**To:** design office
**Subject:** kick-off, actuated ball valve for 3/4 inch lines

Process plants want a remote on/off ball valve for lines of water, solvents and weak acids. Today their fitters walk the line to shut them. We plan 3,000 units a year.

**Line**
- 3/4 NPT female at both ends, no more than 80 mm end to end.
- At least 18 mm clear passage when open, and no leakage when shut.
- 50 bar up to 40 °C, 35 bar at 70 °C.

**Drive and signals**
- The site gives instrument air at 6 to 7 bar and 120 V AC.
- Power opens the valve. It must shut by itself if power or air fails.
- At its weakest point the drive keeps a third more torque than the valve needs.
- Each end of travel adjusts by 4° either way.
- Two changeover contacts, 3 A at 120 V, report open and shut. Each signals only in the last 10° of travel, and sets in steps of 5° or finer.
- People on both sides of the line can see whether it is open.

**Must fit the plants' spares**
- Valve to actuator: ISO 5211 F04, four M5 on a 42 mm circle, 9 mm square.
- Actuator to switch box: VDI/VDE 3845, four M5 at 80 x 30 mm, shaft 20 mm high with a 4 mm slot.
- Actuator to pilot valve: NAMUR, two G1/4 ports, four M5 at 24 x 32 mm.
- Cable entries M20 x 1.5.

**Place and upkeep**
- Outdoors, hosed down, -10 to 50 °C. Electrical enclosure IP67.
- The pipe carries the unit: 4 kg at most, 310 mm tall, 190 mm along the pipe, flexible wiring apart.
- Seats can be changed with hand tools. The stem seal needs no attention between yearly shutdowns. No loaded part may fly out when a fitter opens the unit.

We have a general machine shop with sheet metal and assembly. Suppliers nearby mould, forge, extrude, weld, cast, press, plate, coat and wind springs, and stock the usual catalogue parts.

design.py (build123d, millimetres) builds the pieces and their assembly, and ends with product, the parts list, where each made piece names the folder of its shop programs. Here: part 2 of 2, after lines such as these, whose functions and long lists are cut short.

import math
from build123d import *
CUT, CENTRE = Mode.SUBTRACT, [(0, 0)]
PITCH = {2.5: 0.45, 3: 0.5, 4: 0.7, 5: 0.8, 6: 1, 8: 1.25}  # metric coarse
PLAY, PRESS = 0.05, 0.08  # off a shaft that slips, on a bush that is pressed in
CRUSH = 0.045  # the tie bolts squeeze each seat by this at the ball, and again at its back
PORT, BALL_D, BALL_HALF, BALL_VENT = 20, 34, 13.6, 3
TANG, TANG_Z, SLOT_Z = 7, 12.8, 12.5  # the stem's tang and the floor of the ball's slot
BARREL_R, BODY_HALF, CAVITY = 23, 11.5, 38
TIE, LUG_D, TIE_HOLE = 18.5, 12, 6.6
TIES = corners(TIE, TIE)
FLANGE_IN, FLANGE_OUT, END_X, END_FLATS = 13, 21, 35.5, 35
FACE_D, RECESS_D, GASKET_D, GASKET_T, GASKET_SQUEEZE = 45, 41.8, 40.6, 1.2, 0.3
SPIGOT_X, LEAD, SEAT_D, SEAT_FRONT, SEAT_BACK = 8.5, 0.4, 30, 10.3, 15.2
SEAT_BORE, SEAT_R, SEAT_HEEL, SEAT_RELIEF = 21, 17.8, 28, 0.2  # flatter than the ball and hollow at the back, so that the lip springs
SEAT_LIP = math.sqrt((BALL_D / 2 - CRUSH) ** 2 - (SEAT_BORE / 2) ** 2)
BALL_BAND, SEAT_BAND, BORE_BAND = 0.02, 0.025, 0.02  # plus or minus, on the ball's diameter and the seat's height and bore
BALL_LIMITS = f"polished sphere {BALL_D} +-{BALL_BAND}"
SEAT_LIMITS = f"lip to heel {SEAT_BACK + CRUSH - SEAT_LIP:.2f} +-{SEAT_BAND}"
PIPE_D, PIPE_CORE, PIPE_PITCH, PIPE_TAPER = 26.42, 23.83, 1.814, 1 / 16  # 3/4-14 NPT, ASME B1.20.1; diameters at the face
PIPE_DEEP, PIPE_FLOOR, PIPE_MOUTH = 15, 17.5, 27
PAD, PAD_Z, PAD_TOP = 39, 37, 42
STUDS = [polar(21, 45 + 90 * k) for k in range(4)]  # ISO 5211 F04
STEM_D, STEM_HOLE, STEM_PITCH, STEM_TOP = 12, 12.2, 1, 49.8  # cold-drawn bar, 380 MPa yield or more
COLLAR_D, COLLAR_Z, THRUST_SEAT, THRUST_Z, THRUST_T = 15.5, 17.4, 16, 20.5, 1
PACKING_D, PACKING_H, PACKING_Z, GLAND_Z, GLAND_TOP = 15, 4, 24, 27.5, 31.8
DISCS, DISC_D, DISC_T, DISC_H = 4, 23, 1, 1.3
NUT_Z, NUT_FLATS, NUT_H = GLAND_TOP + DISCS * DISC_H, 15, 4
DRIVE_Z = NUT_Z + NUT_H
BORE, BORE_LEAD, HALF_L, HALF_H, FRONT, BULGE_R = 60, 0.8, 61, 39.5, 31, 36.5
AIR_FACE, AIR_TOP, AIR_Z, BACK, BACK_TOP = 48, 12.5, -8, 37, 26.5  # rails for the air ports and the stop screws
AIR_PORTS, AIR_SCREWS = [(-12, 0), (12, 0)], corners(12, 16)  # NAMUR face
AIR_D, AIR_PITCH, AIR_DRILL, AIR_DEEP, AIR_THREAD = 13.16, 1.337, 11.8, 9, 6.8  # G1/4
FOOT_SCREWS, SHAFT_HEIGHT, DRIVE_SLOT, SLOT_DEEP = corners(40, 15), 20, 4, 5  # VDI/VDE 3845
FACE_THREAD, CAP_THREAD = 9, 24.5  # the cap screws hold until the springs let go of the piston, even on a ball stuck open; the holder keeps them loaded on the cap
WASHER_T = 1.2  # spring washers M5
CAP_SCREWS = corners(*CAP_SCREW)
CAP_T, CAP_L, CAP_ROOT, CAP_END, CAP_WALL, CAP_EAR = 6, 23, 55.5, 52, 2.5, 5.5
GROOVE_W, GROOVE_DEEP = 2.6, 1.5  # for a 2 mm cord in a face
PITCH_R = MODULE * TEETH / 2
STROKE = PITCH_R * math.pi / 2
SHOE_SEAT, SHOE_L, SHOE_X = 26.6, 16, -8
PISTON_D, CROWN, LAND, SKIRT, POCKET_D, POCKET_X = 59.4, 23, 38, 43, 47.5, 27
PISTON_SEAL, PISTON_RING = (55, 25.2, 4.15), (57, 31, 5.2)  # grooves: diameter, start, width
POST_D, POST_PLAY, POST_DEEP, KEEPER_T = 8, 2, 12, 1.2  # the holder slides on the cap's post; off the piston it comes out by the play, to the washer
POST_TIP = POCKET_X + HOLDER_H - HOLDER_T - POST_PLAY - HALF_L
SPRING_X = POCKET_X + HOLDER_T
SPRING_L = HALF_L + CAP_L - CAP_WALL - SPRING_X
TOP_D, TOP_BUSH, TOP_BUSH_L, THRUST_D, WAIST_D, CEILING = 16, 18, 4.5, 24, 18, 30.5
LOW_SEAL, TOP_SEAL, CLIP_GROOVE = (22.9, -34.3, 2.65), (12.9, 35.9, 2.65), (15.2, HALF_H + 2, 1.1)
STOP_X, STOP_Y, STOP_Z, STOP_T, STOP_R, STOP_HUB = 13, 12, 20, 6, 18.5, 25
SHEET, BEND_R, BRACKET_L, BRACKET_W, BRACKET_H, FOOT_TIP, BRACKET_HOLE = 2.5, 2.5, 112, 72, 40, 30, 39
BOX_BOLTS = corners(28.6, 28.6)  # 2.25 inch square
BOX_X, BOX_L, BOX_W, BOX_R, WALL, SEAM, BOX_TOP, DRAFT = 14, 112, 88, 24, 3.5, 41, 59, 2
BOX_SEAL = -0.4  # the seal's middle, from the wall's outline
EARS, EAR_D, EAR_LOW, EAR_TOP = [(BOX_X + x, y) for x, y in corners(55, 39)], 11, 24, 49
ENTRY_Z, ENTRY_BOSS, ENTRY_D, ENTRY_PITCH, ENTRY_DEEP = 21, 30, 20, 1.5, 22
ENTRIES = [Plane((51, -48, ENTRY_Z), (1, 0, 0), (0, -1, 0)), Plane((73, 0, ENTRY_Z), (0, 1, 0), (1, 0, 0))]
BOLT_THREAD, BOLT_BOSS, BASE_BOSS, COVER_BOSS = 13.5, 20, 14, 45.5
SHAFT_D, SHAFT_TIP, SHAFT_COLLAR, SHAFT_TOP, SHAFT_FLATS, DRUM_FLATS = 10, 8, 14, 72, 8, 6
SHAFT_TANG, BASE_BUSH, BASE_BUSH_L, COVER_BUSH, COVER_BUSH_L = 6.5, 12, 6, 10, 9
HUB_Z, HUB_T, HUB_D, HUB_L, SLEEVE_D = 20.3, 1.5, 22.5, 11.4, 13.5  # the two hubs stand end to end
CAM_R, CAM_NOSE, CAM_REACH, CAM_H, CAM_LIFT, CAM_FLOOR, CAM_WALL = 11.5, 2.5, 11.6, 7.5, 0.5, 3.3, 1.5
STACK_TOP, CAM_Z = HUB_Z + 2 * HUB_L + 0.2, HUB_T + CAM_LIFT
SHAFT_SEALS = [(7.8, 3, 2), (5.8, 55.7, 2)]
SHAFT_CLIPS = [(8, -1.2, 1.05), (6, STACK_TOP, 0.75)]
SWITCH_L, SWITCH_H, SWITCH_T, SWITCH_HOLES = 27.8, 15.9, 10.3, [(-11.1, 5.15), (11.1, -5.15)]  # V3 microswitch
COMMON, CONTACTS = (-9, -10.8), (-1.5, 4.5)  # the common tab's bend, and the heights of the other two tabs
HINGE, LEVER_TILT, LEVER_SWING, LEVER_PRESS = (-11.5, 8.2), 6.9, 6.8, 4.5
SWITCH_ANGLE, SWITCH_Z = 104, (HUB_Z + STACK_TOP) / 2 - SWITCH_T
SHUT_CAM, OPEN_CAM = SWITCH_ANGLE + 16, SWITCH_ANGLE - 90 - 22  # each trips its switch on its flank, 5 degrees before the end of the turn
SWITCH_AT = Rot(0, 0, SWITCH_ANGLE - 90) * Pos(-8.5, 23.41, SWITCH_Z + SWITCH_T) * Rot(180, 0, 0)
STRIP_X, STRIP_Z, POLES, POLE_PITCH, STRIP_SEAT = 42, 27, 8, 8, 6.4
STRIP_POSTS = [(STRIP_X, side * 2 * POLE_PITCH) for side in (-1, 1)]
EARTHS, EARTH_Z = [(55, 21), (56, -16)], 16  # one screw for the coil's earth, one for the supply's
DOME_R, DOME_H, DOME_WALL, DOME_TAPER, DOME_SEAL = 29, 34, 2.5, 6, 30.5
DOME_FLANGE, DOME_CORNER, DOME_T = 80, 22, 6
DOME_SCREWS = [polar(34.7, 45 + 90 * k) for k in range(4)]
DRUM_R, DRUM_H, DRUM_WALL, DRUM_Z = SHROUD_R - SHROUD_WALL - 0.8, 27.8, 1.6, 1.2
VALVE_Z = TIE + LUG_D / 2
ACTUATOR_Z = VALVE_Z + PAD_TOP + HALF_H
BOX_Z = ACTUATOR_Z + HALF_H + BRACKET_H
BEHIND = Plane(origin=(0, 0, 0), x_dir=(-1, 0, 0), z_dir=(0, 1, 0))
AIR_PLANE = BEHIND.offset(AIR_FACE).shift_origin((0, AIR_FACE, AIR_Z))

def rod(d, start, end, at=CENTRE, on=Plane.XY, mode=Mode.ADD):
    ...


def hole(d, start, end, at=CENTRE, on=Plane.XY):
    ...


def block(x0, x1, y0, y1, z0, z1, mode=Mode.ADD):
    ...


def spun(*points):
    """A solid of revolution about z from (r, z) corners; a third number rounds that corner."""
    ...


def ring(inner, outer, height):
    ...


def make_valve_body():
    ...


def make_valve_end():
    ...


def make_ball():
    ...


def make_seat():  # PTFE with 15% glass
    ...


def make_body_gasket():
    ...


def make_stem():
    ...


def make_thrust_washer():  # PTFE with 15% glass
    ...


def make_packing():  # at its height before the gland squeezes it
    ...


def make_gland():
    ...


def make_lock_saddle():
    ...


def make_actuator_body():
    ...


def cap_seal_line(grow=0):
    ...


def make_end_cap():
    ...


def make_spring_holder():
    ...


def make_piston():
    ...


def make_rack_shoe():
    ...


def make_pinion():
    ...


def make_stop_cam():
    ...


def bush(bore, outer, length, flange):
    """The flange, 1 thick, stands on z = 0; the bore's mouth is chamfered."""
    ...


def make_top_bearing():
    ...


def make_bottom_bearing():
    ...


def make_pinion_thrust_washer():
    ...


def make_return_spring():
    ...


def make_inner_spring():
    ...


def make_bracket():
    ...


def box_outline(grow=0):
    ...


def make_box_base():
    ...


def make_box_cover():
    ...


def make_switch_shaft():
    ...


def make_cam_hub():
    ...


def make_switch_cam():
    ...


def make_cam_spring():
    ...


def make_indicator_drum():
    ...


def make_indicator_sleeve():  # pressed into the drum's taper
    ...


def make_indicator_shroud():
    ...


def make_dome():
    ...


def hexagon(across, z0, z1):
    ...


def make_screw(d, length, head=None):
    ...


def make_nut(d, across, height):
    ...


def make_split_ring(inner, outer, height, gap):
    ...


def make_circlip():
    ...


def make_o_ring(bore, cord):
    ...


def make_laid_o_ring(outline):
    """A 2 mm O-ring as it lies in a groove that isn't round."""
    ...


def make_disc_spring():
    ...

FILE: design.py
def make_switch_body():
    mid = SWITCH_T / 2
    with BuildPart() as body:
        with BuildSketch():
            RectangleRounded(SWITCH_L, SWITCH_H, 1)
        extrude(amount=SWITCH_T)
        for z in (0, SWITCH_T - 2.4):  # ears for the lever's pin
            block(HINGE[0] - 1.5, HINGE[0] + 1.5, HINGE[1] - 1, HINGE[1] + 1, z, z + 2.4)
        hole(1.6, 1, SWITCH_T - 1, [HINGE])
        hole(3.1, 0, SWITCH_T, SWITCH_HOLES)
        hole(4, 2, SWITCH_H, [(mid, 6.3)], Plane.ZX)
        x, y = COMMON
        block(x - 0.25, x + 0.25, 0, y, mid - 2.4, mid + 2.4)
        block(x - 0.25, x + 10, y - 0.25, y + 0.25, mid - 2.4, mid + 2.4)
        for y in CONTACTS:  # normally open, normally closed
            block(SWITCH_L / 2, SWITCH_L / 2 + 8, y - 0.25, y + 0.25, mid - 2.4, mid + 2.4)
    return body.part


def make_switch_lever():
    mid = SWITCH_T / 2
    with BuildPart() as lever:
        rod(1.4, 1.1, SWITCH_T - 1.1, [HINGE])
        with Locations(Pos(HINGE) * Rot(0, 0, LEVER_TILT)):
            block(0, 26, 0.4, 0.9, mid - 2.2, mid + 2.2)
        rod(3, 6.85, 10.85, [(mid, 6.3)], Plane.ZX)  # the plunger
    return lever.part


POLE_ROW = [((k - (POLES - 1) / 2) * POLE_PITCH, 3.4) for k in range(POLES)]  # along the strip, and height of the wire holes
POLE_SCREWS = [(x, side * 4.2) for x, _ in POLE_ROW for side in (-1, 1)]


def make_strip_housing():
    with BuildPart() as housing:
        block(-30.5, 30.5, -2.5, 2.5, 0, 2.5)
        for x, _ in POLE_ROW:
            block(x - 3.5, x + 3.5, -8.25, 8.25, 0, STRIP_SEAT)
        rod(6.1, 0, 13, POLE_SCREWS)
        hole(2.7, 0, 13, [(x + POLE_PITCH / 2, 0) for x, _ in POLE_ROW[:-1]])
        hole(4.45, -9, 9, POLE_ROW, Plane.XZ)
        hole(4.2, 3.4, 13, POLE_SCREWS)
    return housing.part


def make_strip_tubes():
    with BuildPart() as tubes:
        rod(4.4, -6.25, 6.25, POLE_ROW, Plane.XZ)
        hole(2.8, -7, 7, POLE_ROW, Plane.XZ)
        hole(2.56, 3.4, 13, POLE_SCREWS)
    return tubes.part


def make_strip_clamps():
    with BuildPart() as screws:
        rod(2.5, 4.8, 10, POLE_SCREWS)
        rod(4, 9.75, 11.5, POLE_SCREWS)
        with Locations(*[(x, y, 11.5) for x, y in POLE_SCREWS]):
            Box(5, 0.8, 1.8, mode=CUT)
    return screws.part


def make_ring_terminal():
    with BuildPart() as terminal:
        rod(8, 0, 0.75)
        block(0, 7, -1.4, 1.4, 0, 0.75)
        rod(3.3, 6.2, 11, [(0, 1.65)], Plane.YZ)
        hole(1.8, 6.2, 11, [(0, 1.65)], Plane.YZ)
        hole(4.3, 0, 1)
    return terminal.part


ENTRY_SEAL, ENTRY_SEAL_DEEP = 24, 1.15  # the recess for an entry's O-ring


def make_entry_plug():
    with BuildPart() as plug:
        add(spun((0, 0), (13.5, 0), (13.5, 2.5, 1), (0, 2.5)))
        hole(ENTRY_SEAL, 0, ENTRY_SEAL_DEEP)
        rod(ENTRY_D, -10, ENTRY_SEAL_DEEP)
        add(hexagon(10, -3, 5), mode=CUT)
    return plug.part


CONDUIT_D, NOSE_D, NOSE_L, CONDUIT_NUT = 18, 24, 11, 16  # 3/8 inch liquid-tight conduit
ELBOW, HALF_ELBOW = (90, 5, 12, 6), (45, 10, 14, 2)  # angle, straight, bend radius, straight


def fitting_path(angle, first, radius, last):
    with BuildLine(Plane.XZ) as path:
        Line((0, 0), (0, first))
        arc = JernArc((0, first), (0, 1), radius, angle)
        Line(arc @ 1, arc @ 1 + arc % 1 * last)
    return path.wire()


def fitting_mouth(*sizes):
    path = fitting_path(*sizes)
    return Plane(path @ 1, (0, 1, 0), path % 1)


def make_fitting(d, *sizes):
    mouth = fitting_mouth(*sizes)
    with BuildPart() as fitting:
        with BuildSketch():
            Circle(11.5)
        sweep(path=fitting_path(*sizes))
        add(hexagon(26, 0, 4.5))
        hole(ENTRY_SEAL, 0, ENTRY_SEAL_DEEP)
        rod(d, -10, ENTRY_SEAL_DEEP)
        with Locations(mouth):
            add(hexagon(27, 0, 5.5))
        rod(NOSE_D, 5, 5.5 + NOSE_L, on=mouth)
        with BuildSketch():
            Circle(7)
        sweep(path=fitting_path(*sizes), mode=CUT)
        hole(14, -10, 0)
        hole(CONDUIT_D, 0, 20, on=mouth)
    return fitting.part


def make_conduit_nut():
    with BuildPart() as nut:
        add(hexagon(28, 0, CONDUIT_NUT - 2))
        add(spun((0, 1), (13.5, 1), (13.5, CONDUIT_NUT + 1, 3), (0, CONDUIT_NUT + 1)))
        hole(NOSE_D, 0, NOSE_L)
        hole(CONDUIT_D, 0, 20)
    return nut.part


PILOT_T, PILOT_SCREWS, COIL_AT, COIL_TOP, SILENCER_AT, PILOT_LOW = 23, AIR_SCREWS[::2], (33, 15), 46, (-19, 11.5), -26  # on the air face
PILOT_END, COIL_D, COIL_PITCH = 23, ENTRY_D, ENTRY_PITCH  # the coil's hub is M20 x 1.5, like the box's entries


def make_pilot_valve():  # live, it lets air in between the pistons; dead, it vents them; its spool and the plant's air line aren't drawn
    with BuildPart() as pilot:
        with BuildSketch():
            Polygon((-28, PILOT_LOW), (PILOT_END, PILOT_LOW), (PILOT_END, 20), (-28, 20), align=None)
        extrude(amount=PILOT_T)
        chamfer(pilot.edges().filter_by(Axis.Z), 1)
        hole(5.5, 0, PILOT_T, PILOT_SCREWS)
        hole(18.5, 0, GROOVE_DEEP, AIR_PORTS)
        hole(6, 0, 8, AIR_PORTS)
        hole(AIR_D, PILOT_T - 10, PILOT_T, [(-12, 0)])  # air supply
        hole(AIR_D, PILOT_LOW, PILOT_LOW + 8, [SILENCER_AT[::-1]], Plane.ZX)
    return pilot.part


def make_pilot_coil():
    x, z = COIL_AT
    with BuildPart() as can:
        block(PILOT_END, x + 16, -15, 20, z - 14, z + 14)
        fillet(can.edges().filter_by(Axis.X), 4)
        rod(27, 20, COIL_TOP, [(z, x)], Plane.ZX)  # conduit hub
        hole(COIL_D, COIL_TOP - 14, COIL_TOP, [(z, x)], Plane.ZX)
    return can.part


def make_silencer():
    with BuildPart() as silencer:
        rod(AIR_D, -7, 0)
        add(hexagon(15, 0, 5))
        add(spun((0, 5), (6.8, 5), (6, 21, 2), (0, 21)))
        hole(7, -7, 16)
    return silencer.part


def bought(name, material, finish, **more):
    return {"bought": name, "material": material, "finish": finish, **more}


def thread(male, d, pitch, start, end):
    return {"male": male, "d": d, "pitch": pitch, "from": list(start), "to": list(end)}


def up(z):
    return Pos(0, 0, z)


def middle(seat):
    return up(seat[1] + seat[2] / 2)

if __name__ == "__main__":
    valve, actuator, box = up(VALVE_Z), up(ACTUATOR_Z), up(BOX_Z)
    top, bottom, lid, flip = actuator * up(HALF_H), actuator * up(-HALF_H), box * up(BOX_TOP), Rot(180, 0, 0)
    right, left = Plane.YZ.location, Rot(0, 0, 180) * Plane.YZ.location
    pipe_ends, sides = [valve * right, valve * left], [actuator * right, actuator * left]
    caps = [actuator * right * up(HALF_L), actuator * Rot(0, 180, 0) * right * up(HALF_L)]
    stops = [actuator * BEHIND.location * Pos(x, STOP_Z) for x in (STOP_X, -STOP_X)]
    air = actuator * AIR_PLANE.location
    switches = [box * SWITCH_AT, box * up(SWITCH_T) * SWITCH_AT]
    strip = box * Pos(STRIP_X, 0, STRIP_Z) * Rot(0, 0, 90)
    earth = box * Pos(*EARTHS[0], EARTH_Z) * Rot(0, 0, -110)
    earth_seats = [earth * up(0.75), box * Pos(*EARTHS[1], EARTH_Z)]
    elbow = box * ENTRIES[0].location
    half_elbow = air * Pos(COIL_AT[0], COIL_TOP, COIL_AT[1]) * Rot(-90, 0, 0) * Rot(0, 0, 180)
    nuts = [elbow * fitting_mouth(*ELBOW).location * up(6.5), half_elbow * fitting_mouth(*HALF_ELBOW).location * up(6.5)]
    end, seat, gasket, cap, piston, shoe = make_valve_end(), make_seat(), make_body_gasket(), make_end_cap(), make_piston(), make_rack_shoe()
    hub, cam, lever, washer = make_cam_hub(), make_switch_cam(), make_switch_lever(), make_split_ring(5.1, 9.2, WASHER_T, 0.4)

    assembly = Compound(children=[
        valve * make_valve_body(),  # Valve body-1
        *[at * end for at in pipe_ends],  # Valve end
        *[at * seat for at in pipe_ends],  # Seat
        *[at * up(BODY_HALF - GASKET_T - GASKET_SQUEEZE / 2) * gasket for at in pipe_ends],  # Body gasket
        valve * Rot(90, 0, 0) * make_ball(),  # Ball-1
        valve * make_stem(),  # Stem-1
        valve * up(THRUST_Z - THRUST_T) * make_thrust_washer(),  # Thrust washer-1

        valve * up(PACKING_Z) * make_packing(),  # Packing-1
        valve * up(GLAND_Z) * make_gland(),  # Gland-1
        *[valve * up(GLAND_TOP + (k + 0.5) * DISC_H) * Rot(180 * (k + 1), 0, 0) * up(-DISC_H / 2) * make_disc_spring() for k in range(DISCS)],  # Disc spring
        valve * up(NUT_Z) * make_nut(STEM_D, NUT_FLATS, NUT_H),  # Stem nut-1
        *[valve * right * Pos(*p, FLANGE_OUT) * Rot(0, 0, 30) * make_screw(6, 50, "hex") for p in TIES],  # Tie bolt
        *[valve * left * Pos(*p, FLANGE_OUT) * make_split_ring(6.1, 11.8, 1.6, 0.4) for p in TIES],  # Tie washer
        *[valve * left * Pos(*p, FLANGE_OUT + 1.6) * make_nut(6, 10, 5.2) for p in TIES],  # Tie nut
        valve * up(DRIVE_Z) * make_lock_saddle(),  # Lock saddle-1
        *[bottom * Pos(*p, 8.4) * make_screw(5, 20) for p in STUDS],  # Stud
        *[valve * Pos(*p, PAD_Z) * flip * washer for p in STUDS],  # Stud washer
        *[valve * Pos(*p, PAD_Z - WASHER_T) * flip * make_nut(5, 8, 4.7) for p in STUDS],  # Stud nut
        actuator * make_actuator_body(),  # Actuator body-1
        actuator * make_pinion(),  # Pinion-1
        actuator * make_stop_cam(),  # Stop cam-1
        actuator * up(CEILING) * flip * make_top_bearing(),  # Top bearing-1
        bottom * make_bottom_bearing(),  # Bottom bearing-1
        actuator * middle(TOP_SEAL) * make_o_ring(12.5, 2),  # Top O-ring-1
        actuator * middle(LOW_SEAL) * make_o_ring(22.5, 2),  # Bottom O-ring-1
        top * make_pinion_thrust_washer(),  # Pinion thrust washer-1
        top * up(1) * ring(16, 22, 1),  # Pinion shim-1
        top * up(2.05) * make_circlip(),  # Pinion circlip-1
        *[at * piston for at in sides],  # Piston
        *[at * middle(PISTON_SEAL) * make_o_ring(54.5, 3) for at in sides],  # Piston O-ring
        *[at * up(PISTON_RING[1] + 0.1) * make_split_ring(PISTON_RING[0], BORE - PLAY, 5, 1.5) for at in sides],  # Wear ring
        *[actuator * Rot(0, 0, turn) * Pos(SHOE_X, 0) * Rot(90, 0, 0) * shoe for turn in (0, 180)],  # Rack shoe
        *[at * up(POCKET_X) * make_spring_holder() for at in sides],  # Spring holder
        *[at * up(SPRING_X) * make_return_spring() for at in sides],  # Return spring
        *[at * up(SPRING_X) * make_inner_spring() for at in sides],  # Inner spring
        *[at * up(POST_TIP) * flip * ring(4.3, 16, KEEPER_T) for at in caps],  # Holder washer
        *[at * up(POST_TIP - KEEPER_T) * flip * make_screw(4, 12, "shear") for at in caps],  # Holder screw
        *[at * cap for at in caps],  # End cap
        *[at * up(GROOVE_DEEP / 2) * make_laid_o_ring(cap_seal_line()) for at in caps],  # Cap O-ring
        *[at * Pos(*p, CAP_T) * washer for at in caps for p in CAP_SCREWS],  # Cap washer
        *[at * Pos(*p, CAP_T + WASHER_T) * make_screw(5, 30, "hex") for at in caps for p in CAP_SCREWS],  # Cap screw
        *[at * up(STOP_Y + 40) * make_screw(6, 40, "set") for at in stops],  # Stop screw
        *[at * up(BACK) * ring(6, 11, 1) for at in stops],  # Stop seal
        *[at * up(BACK + 1) * make_nut(6, 10, 5.2) for at in stops],  # Stop nut
        air * make_pilot_valve(),  # Pilot valve-1
        air * make_pilot_coil(),  # Pilot coil-1
        *[air * Pos(*p, GROOVE_DEEP / 2) * make_o_ring(14.5, 2) for p in AIR_PORTS],  # Port O-ring
        *[air * Pos(*p, PILOT_T) * make_screw(5, 30, "socket") for p in PILOT_SCREWS],  # Pilot screw
        air * Pos(SILENCER_AT[0], PILOT_LOW, SILENCER_AT[1]) * Rot(90, 0, 0) * make_silencer(),  # Silencer-1
        top * make_bracket(),  # Bracket-1
        *[top * Pos(*p, SHEET) * washer for p in FOOT_SCREWS],  # Foot washer
        *[top * Pos(*p, SHEET + WASHER_T) * make_screw(5, 10, "hex") for p in FOOT_SCREWS],  # Foot screw
        *[box * Pos(*p, -SHEET) * flip * make_split_ring(8.1, 14.8, 2, 0.5) for p in BOX_BOLTS],  # Box washer
        *[box * Pos(*p, -SHEET - 2) * flip * make_screw(8, 16, "hex") for p in BOX_BOLTS],  # Box bolt
        box * make_box_base(),  # Box base-1
        box * make_box_cover(),  # Box cover-1
        box * up(SEAM - GROOVE_DEEP / 2) * make_laid_o_ring(box_outline(BOX_SEAL)),  # Cover O-ring-1
        *[box * Pos(*p, EAR_TOP) * make_screw(4, 16, "pan") for p in EARS],  # Cover screw
        box * make_switch_shaft(),  # Switch shaft-1
        box * up(BASE_BOSS) * bush(SHAFT_D, BASE_BUSH, BASE_BUSH_L + 1, 18),  # Base bearing-1
        box * up(COVER_BOSS) * flip * bush(SHAFT_TIP, COVER_BUSH, COVER_BUSH_L + 1, 15),  # Cover bearing-1
        box * middle(SHAFT_SEALS[0]) * make_o_ring(7.5, 1.5),  # Lower shaft O-ring-1
        box * middle(SHAFT_SEALS[1]) * make_o_ring(5.5, 1.5),  # Upper shaft O-ring-1
        box * up(SHAFT_CLIPS[0][1]) * make_split_ring(8, 16, 1, 6.5),  # Shaft clip-1
        box * up(STACK_TOP) * make_split_ring(6, 12, 0.7, 5),  # Cam clip-1
        *[box * at * hub for at in (up(HUB_Z), up(STACK_TOP) * flip)],  # Cam hub
        box * up(HUB_Z + CAM_Z) * Rot(0, 0, SHUT_CAM) * cam,  # Switch cam-1
        box * up(STACK_TOP - CAM_Z) * Rot(0, 0, OPEN_CAM) * flip * cam,  # Switch cam-2
        box * up(HUB_Z + CAM_Z + CAM_FLOOR) * make_cam_spring(),  # Cam spring-1
        *[at * make_switch_body() for at in switches],  # Microswitch
        *[at * Pos(HINGE) * Rot(0, 0, -press) * Pos(HINGE).inverse() * lever for at, press in zip(switches, (LEVER_PRESS, 0))],  # Switch lever
        *[switches[1] * Pos(p) * flip * make_screw(3, 25, "pan") for p in SWITCH_HOLES],  # Switch screw
        strip * make_strip_housing(),  # Terminal strip-1
        strip * make_strip_tubes(),  # Terminal tubes-1
        strip * make_strip_clamps(),  # Terminal screws-1
        *[box * Pos(*p, STRIP_Z + STRIP_SEAT) * make_screw(2.5, 12, "pan") for p in STRIP_POSTS],  # Strip screw
        earth * make_ring_terminal(),  # Earth terminal-1
        *[at * make_split_ring(4.1, 7.6, 0.9, 0.3) for at in earth_seats],  # Earth washer
        *[at * up(0.9) * make_screw(4, 6, "pan") for at in earth_seats],  # Earth screw
        lid * up(DRUM_Z) * make_indicator_drum(),  # Indicator drum-1
        lid * up(DRUM_Z) * make_indicator_sleeve(),  # Indicator sleeve-1
        lid * make_indicator_shroud(),  # Indicator shroud-1
        lid * make_dome(),  # Dome-1
        lid * up(GROOVE_DEEP / 2) * make_o_ring(2 * DOME_SEAL - 2, 2),  # Dome O-ring-1
        *[lid * Pos(*p, DOME_T) * make_screw(3, 12, "pan") for p in DOME_SCREWS],  # Dome screw
        *[at * up(ENTRY_SEAL_DEEP / 2) * make_o_ring(ENTRY_D, 1.5) for at in (elbow, box * ENTRIES[1].location, half_elbow)],  # Entry O-ring
        box * ENTRIES[1].location * make_entry_plug(),  # Entry plug-1
        elbow * make_fitting(ENTRY_D, *ELBOW),  # Conduit elbow-1
        half_elbow * make_fitting(COIL_D, *HALF_ELBOW),  # Coil fitting-1
        *[at * make_conduit_nut() for at in nuts],  # Conduit nut
    ])

    def point(at, *p):
        return list((at * Pos(*p)).position)

    def way(at, *v):
        return list((at * Pos(*v)).position - at.position)

    def copies(name, count):
        return [f"{name}-{k + 1}" for k in range(count)]

    def put(names, source=None, travel=30):
        step = {"put": [names] if isinstance(names, str) else names}
        return step if source is None else {**step, "from": source, "travel": travel}

    def sideways(name, rise):
        """Two from the back and two from the front, then along their axis."""
        return [{"put": copies(name, 4)[k:k + 2], "path": [[0, 0, rise], [0, side, 0]]} for k, side in ((0, 30), (2, -35))]

    def group(name, *steps):
        return {"group": name, "steps": list(steps)}

    def wire(d, finish, *through):
        return {"d": d, "finish": finish, "through": [["frame", *p] for p in through]}

    X, Y, Z, NX, NY, NZ = [1, 0, 0], [0, 1, 0], [0, 0, 1], [-1, 0, 0], [0, -1, 0], [0, 0, -1]
    conduit = [(point(nuts[0], 0, 0, 0), NX), (point(nuts[0], 0, 0, 18), NX), (point(box, -42, -60, 33), [-0.88, 0.25, 0.38]), (point(box, -82, -18, 50), [-0.4, 0.9, 0.15]),
               (point(box, -84, 40, 44), [0.2, 0.8, -0.55]), (point(box, -69, 61, 20), [0.5, 0.1, -0.85]), (point(nuts[1], 0, 0, 0), way(nuts[1], *NZ))]
    cables = [wire(CONDUIT_D, "black plastic", *conduit)]  # the plant's cable, fused in its panel, takes the plug's place and feeds the strip; it isn't drawn

    def pole(k):
        return point(strip, POLE_ROW[k][0], 4, POLE_ROW[k][1]), X

    for k, at in enumerate(switches):  # the wires go onto the tabs by sleeved 4.8 push-on receptacles, which aren't drawn
        z = SWITCH_Z + (k + 0.5) * SWITCH_T
        for n, x, y, colour in ((2, SWITCH_L / 2, CONTACTS[1], "red"), (4, SWITCH_L / 2, CONTACTS[0], "blue"), (6, COMMON[0] + 2, COMMON[1], "yellow")):
            cables.append(wire(1.8, f"{colour} plastic", *[(point(at, x + run, y, SWITCH_T / 2), way(at, *X)) for run in (5, 15)],
                               (point(box, 16 + 2 * n, POLE_ROW[n + k][0] + 6, z), [0.3, -1, 0]), pole(n + k)))
    for shift, colour, ending in (  # the coil's two leads and its earth, through the conduit
            (-3, "brown", [(point(box, 30, -31, 25), [-0.5, 0.2, 0.8]), pole(0)]), (0, "blue", [(point(box, 29, -22, 24), [-0.5, 0.2, 0.8]), pole(1)]),
            (3, "green", [(point(box, 49, -8, 18), Y), (point(earth, 8, 0, 1.65), way(earth, *NX))])):
        inside = [(point(Pos(p), 0, 0, shift), [-v for v in heading]) for p, heading in conduit[::-1]]
        cables.append(wire(1.8, f"{colour} plastic", (point(half_elbow, shift, 0, -14), Z), (point(half_elbow, shift, 0, 10), Z), *inside,
                           (point(elbow, -ELBOW[2], shift, ELBOW[1] + ELBOW[2]), X), (point(elbow, 0, shift, 0), Y), (point(elbow, -1, shift, -13), [-0.3, 1, 0]), *ending))

    made = {
        "Valve body": ("stainless steel 316", "stainless steel"), "Valve end": ("stainless steel 316", "stainless steel"),
        "Ball": ("stainless steel 316", "polished stainless steel"), "Stem": ("stainless steel 316", "stainless steel"),
        "Seat": ("PTFE", "white plastic"), "Body gasket": ("PTFE", "white plastic"), "Thrust washer": ("PTFE", "white plastic"),
        "Gland": ("stainless steel 304", "stainless steel"), "Lock saddle": ("stainless steel 304", "stainless steel"),
        "Actuator body": ("aluminium 6063-T6", "#4c4d4b anodised aluminium"), "End cap": ("aluminium A380", "black paint"),
        "Piston": ("aluminium A380", "aluminium"), "Rack shoe": ("acetal (POM)", "white plastic"), "Pinion": ("steel C45", "nickel"),
        **{name: ("acetal (POM)", "dark grey plastic") for name in ("Top bearing", "Bottom bearing", "Pinion thrust washer")},
        "Stop cam": ("stainless steel 304", "stainless steel"), "Spring holder": ("steel DC01", "zinc steel"),
        **dict.fromkeys(("Return spring", "Inner spring"), ("spring steel", "dark grey paint")),
        "Bracket": ("aluminium 5754", "black paint"), "Box base": ("aluminium A380", "black paint"), "Box cover": ("aluminium A380", "black paint"),
        "Switch shaft": ("stainless steel 304", "stainless steel"), "Cam hub": ("acetal (POM)", "white plastic"), "Switch cam": ("acetal (POM)", "red plastic"),
        "Cam spring": ("stainless steel 304", "stainless steel"), "Indicator drum": ("ABS", "#2fcf85 plastic"), "Indicator sleeve": ("ABS", "red plastic"), "Indicator shroud": ("ABS", "black plastic"),
        "Dome": ("PC", "clear"),
    }
    stainless = {
        "Stem nut": "thin hexagon nut M12x1, 15 across flats, 4 high", "Tie bolt": "ISO4017 M6x50", "Tie nut": "ISO4032 M6", "Stud": "ROD M5x20", "Stud nut": "ISO4032 M5",
        "Holder screw": "shear-off screw M4x12, smooth cone head once its drive has snapped off", "Holder washer": "large or penny washer M4, 16 x 1.2",
        "Cap screw": "ISO4017 M5x30", "Stop screw": "ISO4026 M6x40", "Stop nut": "ISO4032 M6", "Pilot screw": "ISO4762 M5x30", "Foot screw": "ISO4017 M5x10",
        "Box bolt": "ISO4017 M8x16", "Cover screw": "ISO7045 M4x16", "Switch screw": "ISO7045 M3x25", "Strip screw": "ISO7045 M2.5x12",
        "Earth screw": "ISO7045 M4x6", "Dome screw": "ISO7045 M3x12", "Shaft clip": "DIN6799 8", "Cam clip": "DIN6799 6",
        "Tie washer": "spring lock washer M6, DIN 127 B, 6.1 x 11.8 x 1.6", "Box washer": "spring lock washer M8, DIN 127 B, 8.1 x 14.8 x 2",
        **dict.fromkeys(("Stud washer", "Cap washer", "Foot washer"), "spring lock washer M5, DIN 127 B, 5.1 x 9.2 x 1.2"),
        "Earth washer": "spring lock washer M4, DIN 127 B, 4.1 x 7.6 x 0.9",
        "Stop seal": "thread seal washer M6, 6 x 11 x 1, steel ring with a rubber lip that fills the thread",
        "Pinion shim": "shim ring 16 x 22 x 1, DIN 988", "Pinion circlip": "shaft circlip DIN 471 16 x 1, groove 15.2 x 1.1",
    }
    seals = {
        "Top O-ring": "ORING 12.5x2", "Bottom O-ring": "ORING 22.5x2", "Piston O-ring": "ORING 54.5x3", "Port O-ring": "ORING 14.5x2",
        "Lower shaft O-ring": "ORING 7.5x1.5", "Upper shaft O-ring": "ORING 5.5x1.5", "Dome O-ring": "ORING 59x2",
        "Cap O-ring": "O-ring 67 x 2, NBR", "Cover O-ring": "O-ring 112 x 2, NBR", "Entry O-ring": "ORING 20x1.5",
    }
    bearings = {
        "Base bearing": "flanged plain bush 10 x 12 x 7, flange 18, plastic", "Cover bearing": "flanged plain bush 8 x 10 x 10, flange 15, plastic",
    }
    pilot, switch, terminals = "NAMUR solenoid valve 3/2, 120 V AC 6 W, earthed coil housing with M20 x 1.5 conduit hub", "lever microswitch V3 with bent common tab, lever 26 mm, 5 A 250 V", "terminal strip, 8 poles, 2.5 mm2, 450 V, 24 A"
    entry_thread, coil_thread = (thread(True, d, pitch, (0, 0, 0), (0, 0, -10)) for d, pitch in ((ENTRY_D, ENTRY_PITCH), (COIL_D, COIL_PITCH)))

    def fitting(name, finish, tail, sizes):
        mouth = fitting_mouth(*sizes).location
        return bought(name, "zinc", finish, grams=70, threads=[tail, thread(True, NOSE_D, 1.5, point(mouth, 0, 0, 5.5), point(mouth, 0, 0, 5.5 + NOSE_L))])

    pieces = {
        **{name: {"folder": name.lower().replace(" ", "_"), "material": material, "finish": finish} for name, (material, finish) in made.items()},
        **{name: bought(size, "stainless steel 304", "stainless steel") for name, size in stainless.items()},
        **{name: bought(size, "rubber NBR", "black rubber") for name, size in seals.items()},
        **{name: bought(size, "acetal (POM)", "dark grey plastic") for name, size in bearings.items()},
        "Packing": bought("die-formed packing ring 12 x 15 x 4, braided PTFE yarn", "PTFE fabric", "white"),
        "Wear ring": bought("split piston wear ring 57 x 60 x 5", "acetal (POM)", "white plastic", flexible=True),
        "Disc spring": bought("disc spring DIN 2093, 23 x 12.2 x 1, 1120 N", "stainless spring steel 301", "dark grey steel"),
        "Pilot valve": bought(pilot, "aluminium", "anodised aluminium", grams=110, threads=[
            thread(False, AIR_D, AIR_PITCH, (SILENCER_AT[0], PILOT_LOW, SILENCER_AT[1]), (SILENCER_AT[0], PILOT_LOW + 8, SILENCER_AT[1]))]),
        "Pilot coil": bought(pilot, "mild steel S235", "black paint", grams=105, threads=[
            thread(False, COIL_D, COIL_PITCH, (COIL_AT[0], COIL_TOP, COIL_AT[1]), (COIL_AT[0], COIL_TOP - 14, COIL_AT[1]))]),
        "Silencer": bought("sintered bronze exhaust silencer G1/4", "sintered bronze", "bronze", threads=[thread(True, AIR_D, AIR_PITCH, (0, 0, 0), (0, 0, -7))]),
        "Microswitch": bought(switch, "pbt", "black plastic", grams=6.1),
        "Switch lever": bought(switch, "stainless steel 304", "stainless steel", grams=0.6),
        "Terminal strip": bought(terminals, "pa6", "white plastic", grams=7),
        "Terminal tubes": bought(terminals, "brass", "brass", grams=7.7),
        "Terminal screws": bought(terminals, "zinc steel", "zinc steel", grams=3),
        "Earth terminal": bought("crimp ring terminal M4, 0.5-1.5 mm2", "copper, tinned", "tin"),
        "Entry plug": bought("blanking plug M20 x 1.5, hexagon socket 10, IP68", "pa6", "black plastic", threads=[entry_thread]),
        "Conduit elbow": fitting("liquid-tight conduit swivel elbow 90 deg, M20 x 1.5", "#cfcdb4 zinc", entry_thread, ELBOW),
        "Coil fitting": fitting("liquid-tight conduit swivel elbow 45 deg, M20 x 1.5", "zinc steel", coil_thread, HALF_ELBOW),
        "Conduit nut": bought("compression nut for liquid-tight conduit 3/8", "zinc steel", "zinc steel", threads=[thread(False, NOSE_D, 1.5, (0, 0, 0), (0, 0, NOSE_L))]),
    }
    pieces["Valve end"]["threads"] = [thread(False, PIPE_D, PIPE_PITCH, (0, 0, END_X), (0, 0, END_X - PIPE_DEEP))]
    pieces["Body gasket"]["flexible"] = True  # a thin ring that the tie bolts crush by a fifth
    pieces["Stem"]["threads"] = [thread(True, STEM_D, STEM_PITCH, (0, 0, DRIVE_Z), (0, 0, GLAND_TOP))]
    pieces["Stem nut"]["threads"] = [thread(False, STEM_D, STEM_PITCH, (0, 0, 0), (0, 0, NUT_H))]
    pieces["Holder screw"]["threads"] = [thread(True, 4, PITCH[4], (0, 0, 0), (0, 0, -12))]
    pieces["End cap"]["threads"] = [thread(False, 4, PITCH[4], (0, 0, POST_TIP), (0, 0, POST_TIP + POST_DEEP))]

    pieces["Actuator body"]["threads"] = [thread(False, 6, PITCH[6], (x, BACK, STOP_Z), (x, BACK - 12, STOP_Z)) for x in (-STOP_X, STOP_X)] + [
        thread(False, 5, PITCH[5], (*p, -HALF_H), (*p, FACE_THREAD - HALF_H)) for p in STUDS]
    pieces["Box base"]["threads"] = [thread(False, ENTRY_D, ENTRY_PITCH, entry.origin, entry.origin - entry.z_dir * 10) for entry in ENTRIES]

    product = {
        "name": "Air-operated three-piece ball valve with limit switch box",
        "yearly": 3000,
        "pieces": pieces,
        "bodies": {
            "frame": [],
            # squares and tangs with a little play key pinion, stem, ball and switch shaft to each other, and the ball floats between its seats
            # to be set, each switch cam is pushed off its serration against the cam spring and turned in steps of 2 degrees; here both stay as set
            "drive": ["Pinion-1", "Stop cam-1", "Top O-ring-1", "Bottom O-ring-1", "Pinion shim-1", "Pinion circlip-1", "Stem-1", "Stem nut-1", "Lock saddle-1",
                      *copies("Disc spring", DISCS), "Ball-1", "Switch shaft-1", "Lower shaft O-ring-1", "Upper shaft O-ring-1", "Shaft clip-1", "Cam clip-1",
                      *copies("Cam hub", 2), *copies("Switch cam", 2), "Cam spring-1", "Indicator drum-1", "Indicator sleeve-1"],
            **{f"piston {k}": [f"{name}-{k}" for name in ("Piston", "Piston O-ring", "Wear ring", "Rack shoe", "Spring holder")] for k in (1, 2)},
            **{f"lever {k}": [f"Switch lever-{k}"] for k in (1, 2)},
        },
        "joins": [["Top bearing-1", "Actuator body-1", "press"], ["Bottom bearing-1", "Actuator body-1", "press"],
                  ["Base bearing-1", "Box base-1", "press"], ["Cover bearing-1", "Box cover-1", "press"], ["Indicator sleeve-1", "Indicator drum-1", "press"], ["Pinion circlip-1", "Pinion-1", "snap"]],
        "joints": [
            {"name": "turn", "type": "hinge", "on": "frame", "moves": "drive", "at": point(actuator, 0, 0, 0), "axis": Z, "range": [0, 90]},
            *[{"name": f"stroke {k}", "type": "slide", "on": "frame", "moves": f"piston {k}", "at": point(at, 0, 0, CROWN), "axis": way(at, *Z), "range": [0, STROKE]}
              for k, at in enumerate(sides, 1)],
            *[{"name": f"switch {k}", "type": "hinge", "on": "frame", "moves": f"lever {k}", "at": point(at, *HINGE, SWITCH_T / 2), "axis": Z, "range": [-press, LEVER_SWING - press]}
              for k, at, press in zip((1, 2), switches, (LEVER_PRESS, 0))],
        ],
        # with its nut slack, each stop screw moves its end of the turn by 5 degrees either way; here both stay as set
        "stops": [{"joint": "turn", "at": 0, "between": ["Stop cam-1", "Stop screw-1"]}, {"joint": "turn", "at": 90, "between": ["Stop cam-1", "Stop screw-2"]}],
        # it is the pistons that drive the pinion: outward by air to open, inward by their springs to shut
        "couples": [{"follows": f"stroke {k}", "drive": "turn", "ratio": STROKE / 90, "between": [f"Piston-{k}", "Pinion-1"]} for k in (1, 2)],
        "followers": [{"joint": f"switch {k}", "between": [f"Switch lever-{k}", f"Switch cam-{k}"], "toward": -1} for k in (1, 2)],
        "springs": [{"copy": f"{name}-{k}", "from": [f"piston {k}", point(at, 0, 0, SPRING_X)], "to": ["frame", point(at, 0, 0, SPRING_X + SPRING_L)]}
                    for name in ("Return spring", "Inner spring") for k, at in enumerate(sides, 1)],
        "cables": cables,
        "order": [
            put("Valve body-1"),
            group("stem", put("Stem-1"), put("Thrust washer-1", Z, 35)),
            {"put": ["@stem"], "path": [[0, 0, -(STEM_TOP + TANG_Z) / 2 - 0.1], [30, 0, 0]]},
            *[put(name, Z) for name in ("Packing-1", "Gland-1", *copies("Disc spring", DISCS), "Stem nut-1", "Lock saddle-1")],
            put("Ball-1", X, 40),
            *[step for k, side in ((1, X), (2, NX)) for step in (
                put(f"Body gasket-{k}", side), group(f"end {k}", put(f"Valve end-{k}"), put(f"Seat-{k}", [-v for v in side])), put(f"@end {k}", side))],
            put(copies("Tie bolt", 4), X, 70), put(copies("Tie washer", 4), NX), put(copies("Tie nut", 4), NX),
            group("actuator",
                  put("Actuator body-1"), put("Top bearing-1", NZ, 80), {"put": ["Stop cam-1"], "path": [[0, 0, -12], [90, 0, 0]]},
                  *[step for k, side, back in ((1, X, NY), (2, NX, Y)) for step in (
                      group(f"piston {k}", put(f"Piston-{k}"), put(f"Piston O-ring-{k}", side, 40), put(f"Wear ring-{k}", side), put(f"Rack shoe-{k}", back)),
                      put(f"@piston {k}", side, 90))],
                  group("pinion", put("Pinion-1"), put("Top O-ring-1", Z), put("Bottom O-ring-1", NZ)),
                  # the pinion goes in with both racks held out of mesh, and is then turned to draw the pistons in
                  {**put("@pinion", NZ, 105), "aside": {f"{name}-{k}": [x, 0, 0] for name in ("Piston", "Piston O-ring", "Wear ring", "Rack shoe") for k, x in ((1, 34), (2, -34))}},
                  put("Bottom bearing-1", NZ),
                  put("Pinion thrust washer-1", Z), put("Pinion shim-1", Z), put("Pinion circlip-1", Z),
                  put(copies("Stop screw", 2), Y, 45), put(copies("Stop seal", 2), Y), put(copies("Stop nut", 2), Y),
                  *[step for k, side in ((1, X), (2, NX)) for step in (
                      group(f"cap {k}", put(f"End cap-{k}"), *[put(f"{name}-{k}", [-v for v in side], 60) for name in (  # a press holds the springs down until the screw is in
                          "Cap O-ring", "Inner spring", "Return spring", "Spring holder", "Holder washer", "Holder screw")]),
                      put(f"@cap {k}", side, 60), *[put(copies(name, 8)[4 * k - 4:4 * k], side, 40) for name in ("Cap washer", "Cap screw")])],
                  put(copies("Stud", 4), NZ)),
            put("@actuator", Z), *sideways("Stud washer", -7), *sideways("Stud nut", -6),
            group("pilot", put(["Pilot valve-1", "Pilot coil-1"]), put(copies("Port O-ring", 2), NY), put("Silencer-1", NZ), group("coil fitting", put("Coil fitting-1"), put("Entry O-ring-3", NZ)), put("@coil fitting", Z)),
            put("@pilot", Y), put(copies("Pilot screw", 2), Y, 40),
            group("box",
                  put("Box base-1"),
                  # the bush goes onto the shaft before the O-ring, which so never passes through it; the shaft's collar presses the bush home
                  group("shaft", put("Switch shaft-1"), put("Base bearing-1", NZ, 45), put("Lower shaft O-ring-1", NZ, 35),
                        *[put(name, Z, 60) for name in ("Cam hub-1", "Switch cam-1", "Cam spring-1", "Switch cam-2", "Cam hub-2")],
                        put("Cam clip-1", NX), put("Upper shaft O-ring-1", Z)),
                  put("@shaft", Z, 70), put("Shaft clip-1", NX),
                  *[put([f"Microswitch-{k}", f"Switch lever-{k}"], Z, 55) for k in (1, 2)], put(copies("Switch screw", 2), Z),
                  put("Earth terminal-1", Z), put(copies("Earth washer", 2), Z, 40), put(copies("Earth screw", 2), Z, 40),
                  put(["Terminal strip-1", "Terminal tubes-1", "Terminal screws-1"], Z), put(copies("Strip screw", 2), Z),
                  group("plug", put("Entry plug-1"), put("Entry O-ring-2", NX)), put("@plug", X),
                  group("elbow", put("Conduit elbow-1"), put("Entry O-ring-1", Y)), put("@elbow", NY),
                  put("Bracket-1", NZ), *sideways("Box washer", -17), *sideways("Box bolt", -17)),
            put("@box", Z), *sideways("Foot washer", 11), *sideways("Foot screw", 11),
            put("Conduit nut-1", NX, 15), put("Conduit nut-2", way(nuts[1], *Z), 15),
            put("Cover O-ring-1", Z, 40), group("cover", put("Box cover-1"), put("Cover bearing-1", NZ)), put("@cover", Z, 40), put(copies("Cover screw", 4), Z),
            group("drum", put("Indicator drum-1"), put("Indicator sleeve-1", NZ)), put("@drum", Z), group("dome", put("Dome-1"), put("Indicator shroud-1", NZ, 40), put("Dome O-ring-1", NZ)),
            put("@dome", Z, 40), put(copies("Dome screw", 4), Z),
        ],
        "show": [{"move": {"turn": angle}, "seconds": seconds} for angle in (90, 0) for seconds in (2, 1)],
        "tolerances": {  # the sizes that set the squeeze on the seats: 0.10 each, 0.02 to 0.18 at the limits, where the lip has 0.2 to travel
            "Valve body": {"general": "ISO 2768-mK", "datums": [[-BODY_HALF, TIE, TIE + 4.5], [0, 0, -CAVITY / 2]], "features": [{"at": [BODY_HALF, TIE, TIE + 4.5], "place": 0.02}]},
            "Valve end": {"general": "ISO 2768-mK", "datums": [[FACE_D / 2 - 1, 0, BODY_HALF], [(CAVITY - PLAY) / 2, 0, SPIGOT_X + 1.5]],
                          "features": [{"at": [SEAT_HEEL / 2, 0, SEAT_BACK], "place": 0.02}]},
            "Ball": {"general": f"ISO 2768-mK; {BALL_LIMITS}", "datums": [[PORT / 2 + 0.1, 0, BALL_HALF], [PORT / 2, 0, 0]]},
            # the seat's front is cut in one chucking with its lip, and locates it while the heel is faced; the bore says where the lip meets the ball
            "Seat": {"general": f"ISO 2768-mK; {SEAT_LIMITS}", "datums": [[SEAT_HEEL / 2 + 0.5, 0, SEAT_BACK + CRUSH], [(SEAT_D - PLAY) / 2, 0, SEAT_LIP]],
                     "features": [{"at": [SEAT_HEEL / 2 + 0.5, 0, SEAT_FRONT], "place": SEAT_BAND}, {"at": [SEAT_BORE / 2, 0, SEAT_LIP + 1], "size": [-BORE_BAND, BORE_BAND]}]},
        },
        "stands": False,
        "mounted": ["Valve end-1", "Valve end-2"],
        "spec": {
            "volts": 120, "watts": 6, "ip": 67, "celsius": [-20, 80],  # the IP number is the switch box's; the spring rooms breathe through the silencer
            "mates": [["Valve end-1", "3/4 NPT"], ["Valve end-2", "3/4 NPT"], ["Valve body-1", "PCD 42"]],
            "flows": [{"of": "water", "bar": 63, "in": point(valve, 4 - END_X, 0, 0), "out": point(valve, END_X - 4, 0, 0), "open": {"turn": 90}, "shut": {"turn": 0}, "bore": PORT}],
            "loads": [{"in": "Valve body-1", "bar": 63}, {"in": "Actuator body-1", "bar": 8}, {"joint": "turn", "newton_metres": 17}],
            "work": [{"drive": "turn", "by": "fluid", "out": "turn", "travel": 90, "newtons": 7500, "rated": round(2 * 0.55 * math.pi * BORE**2 / 4 * PITCH_R)},  # 5.5 bar on both pistons
                     {"drive": "turn", "by": "spring", "out": "turn", "travel": 90, "newtons": 7500}],  # after friction, air and springs each leave about 10 N m at the end of their stroke
        },
    }
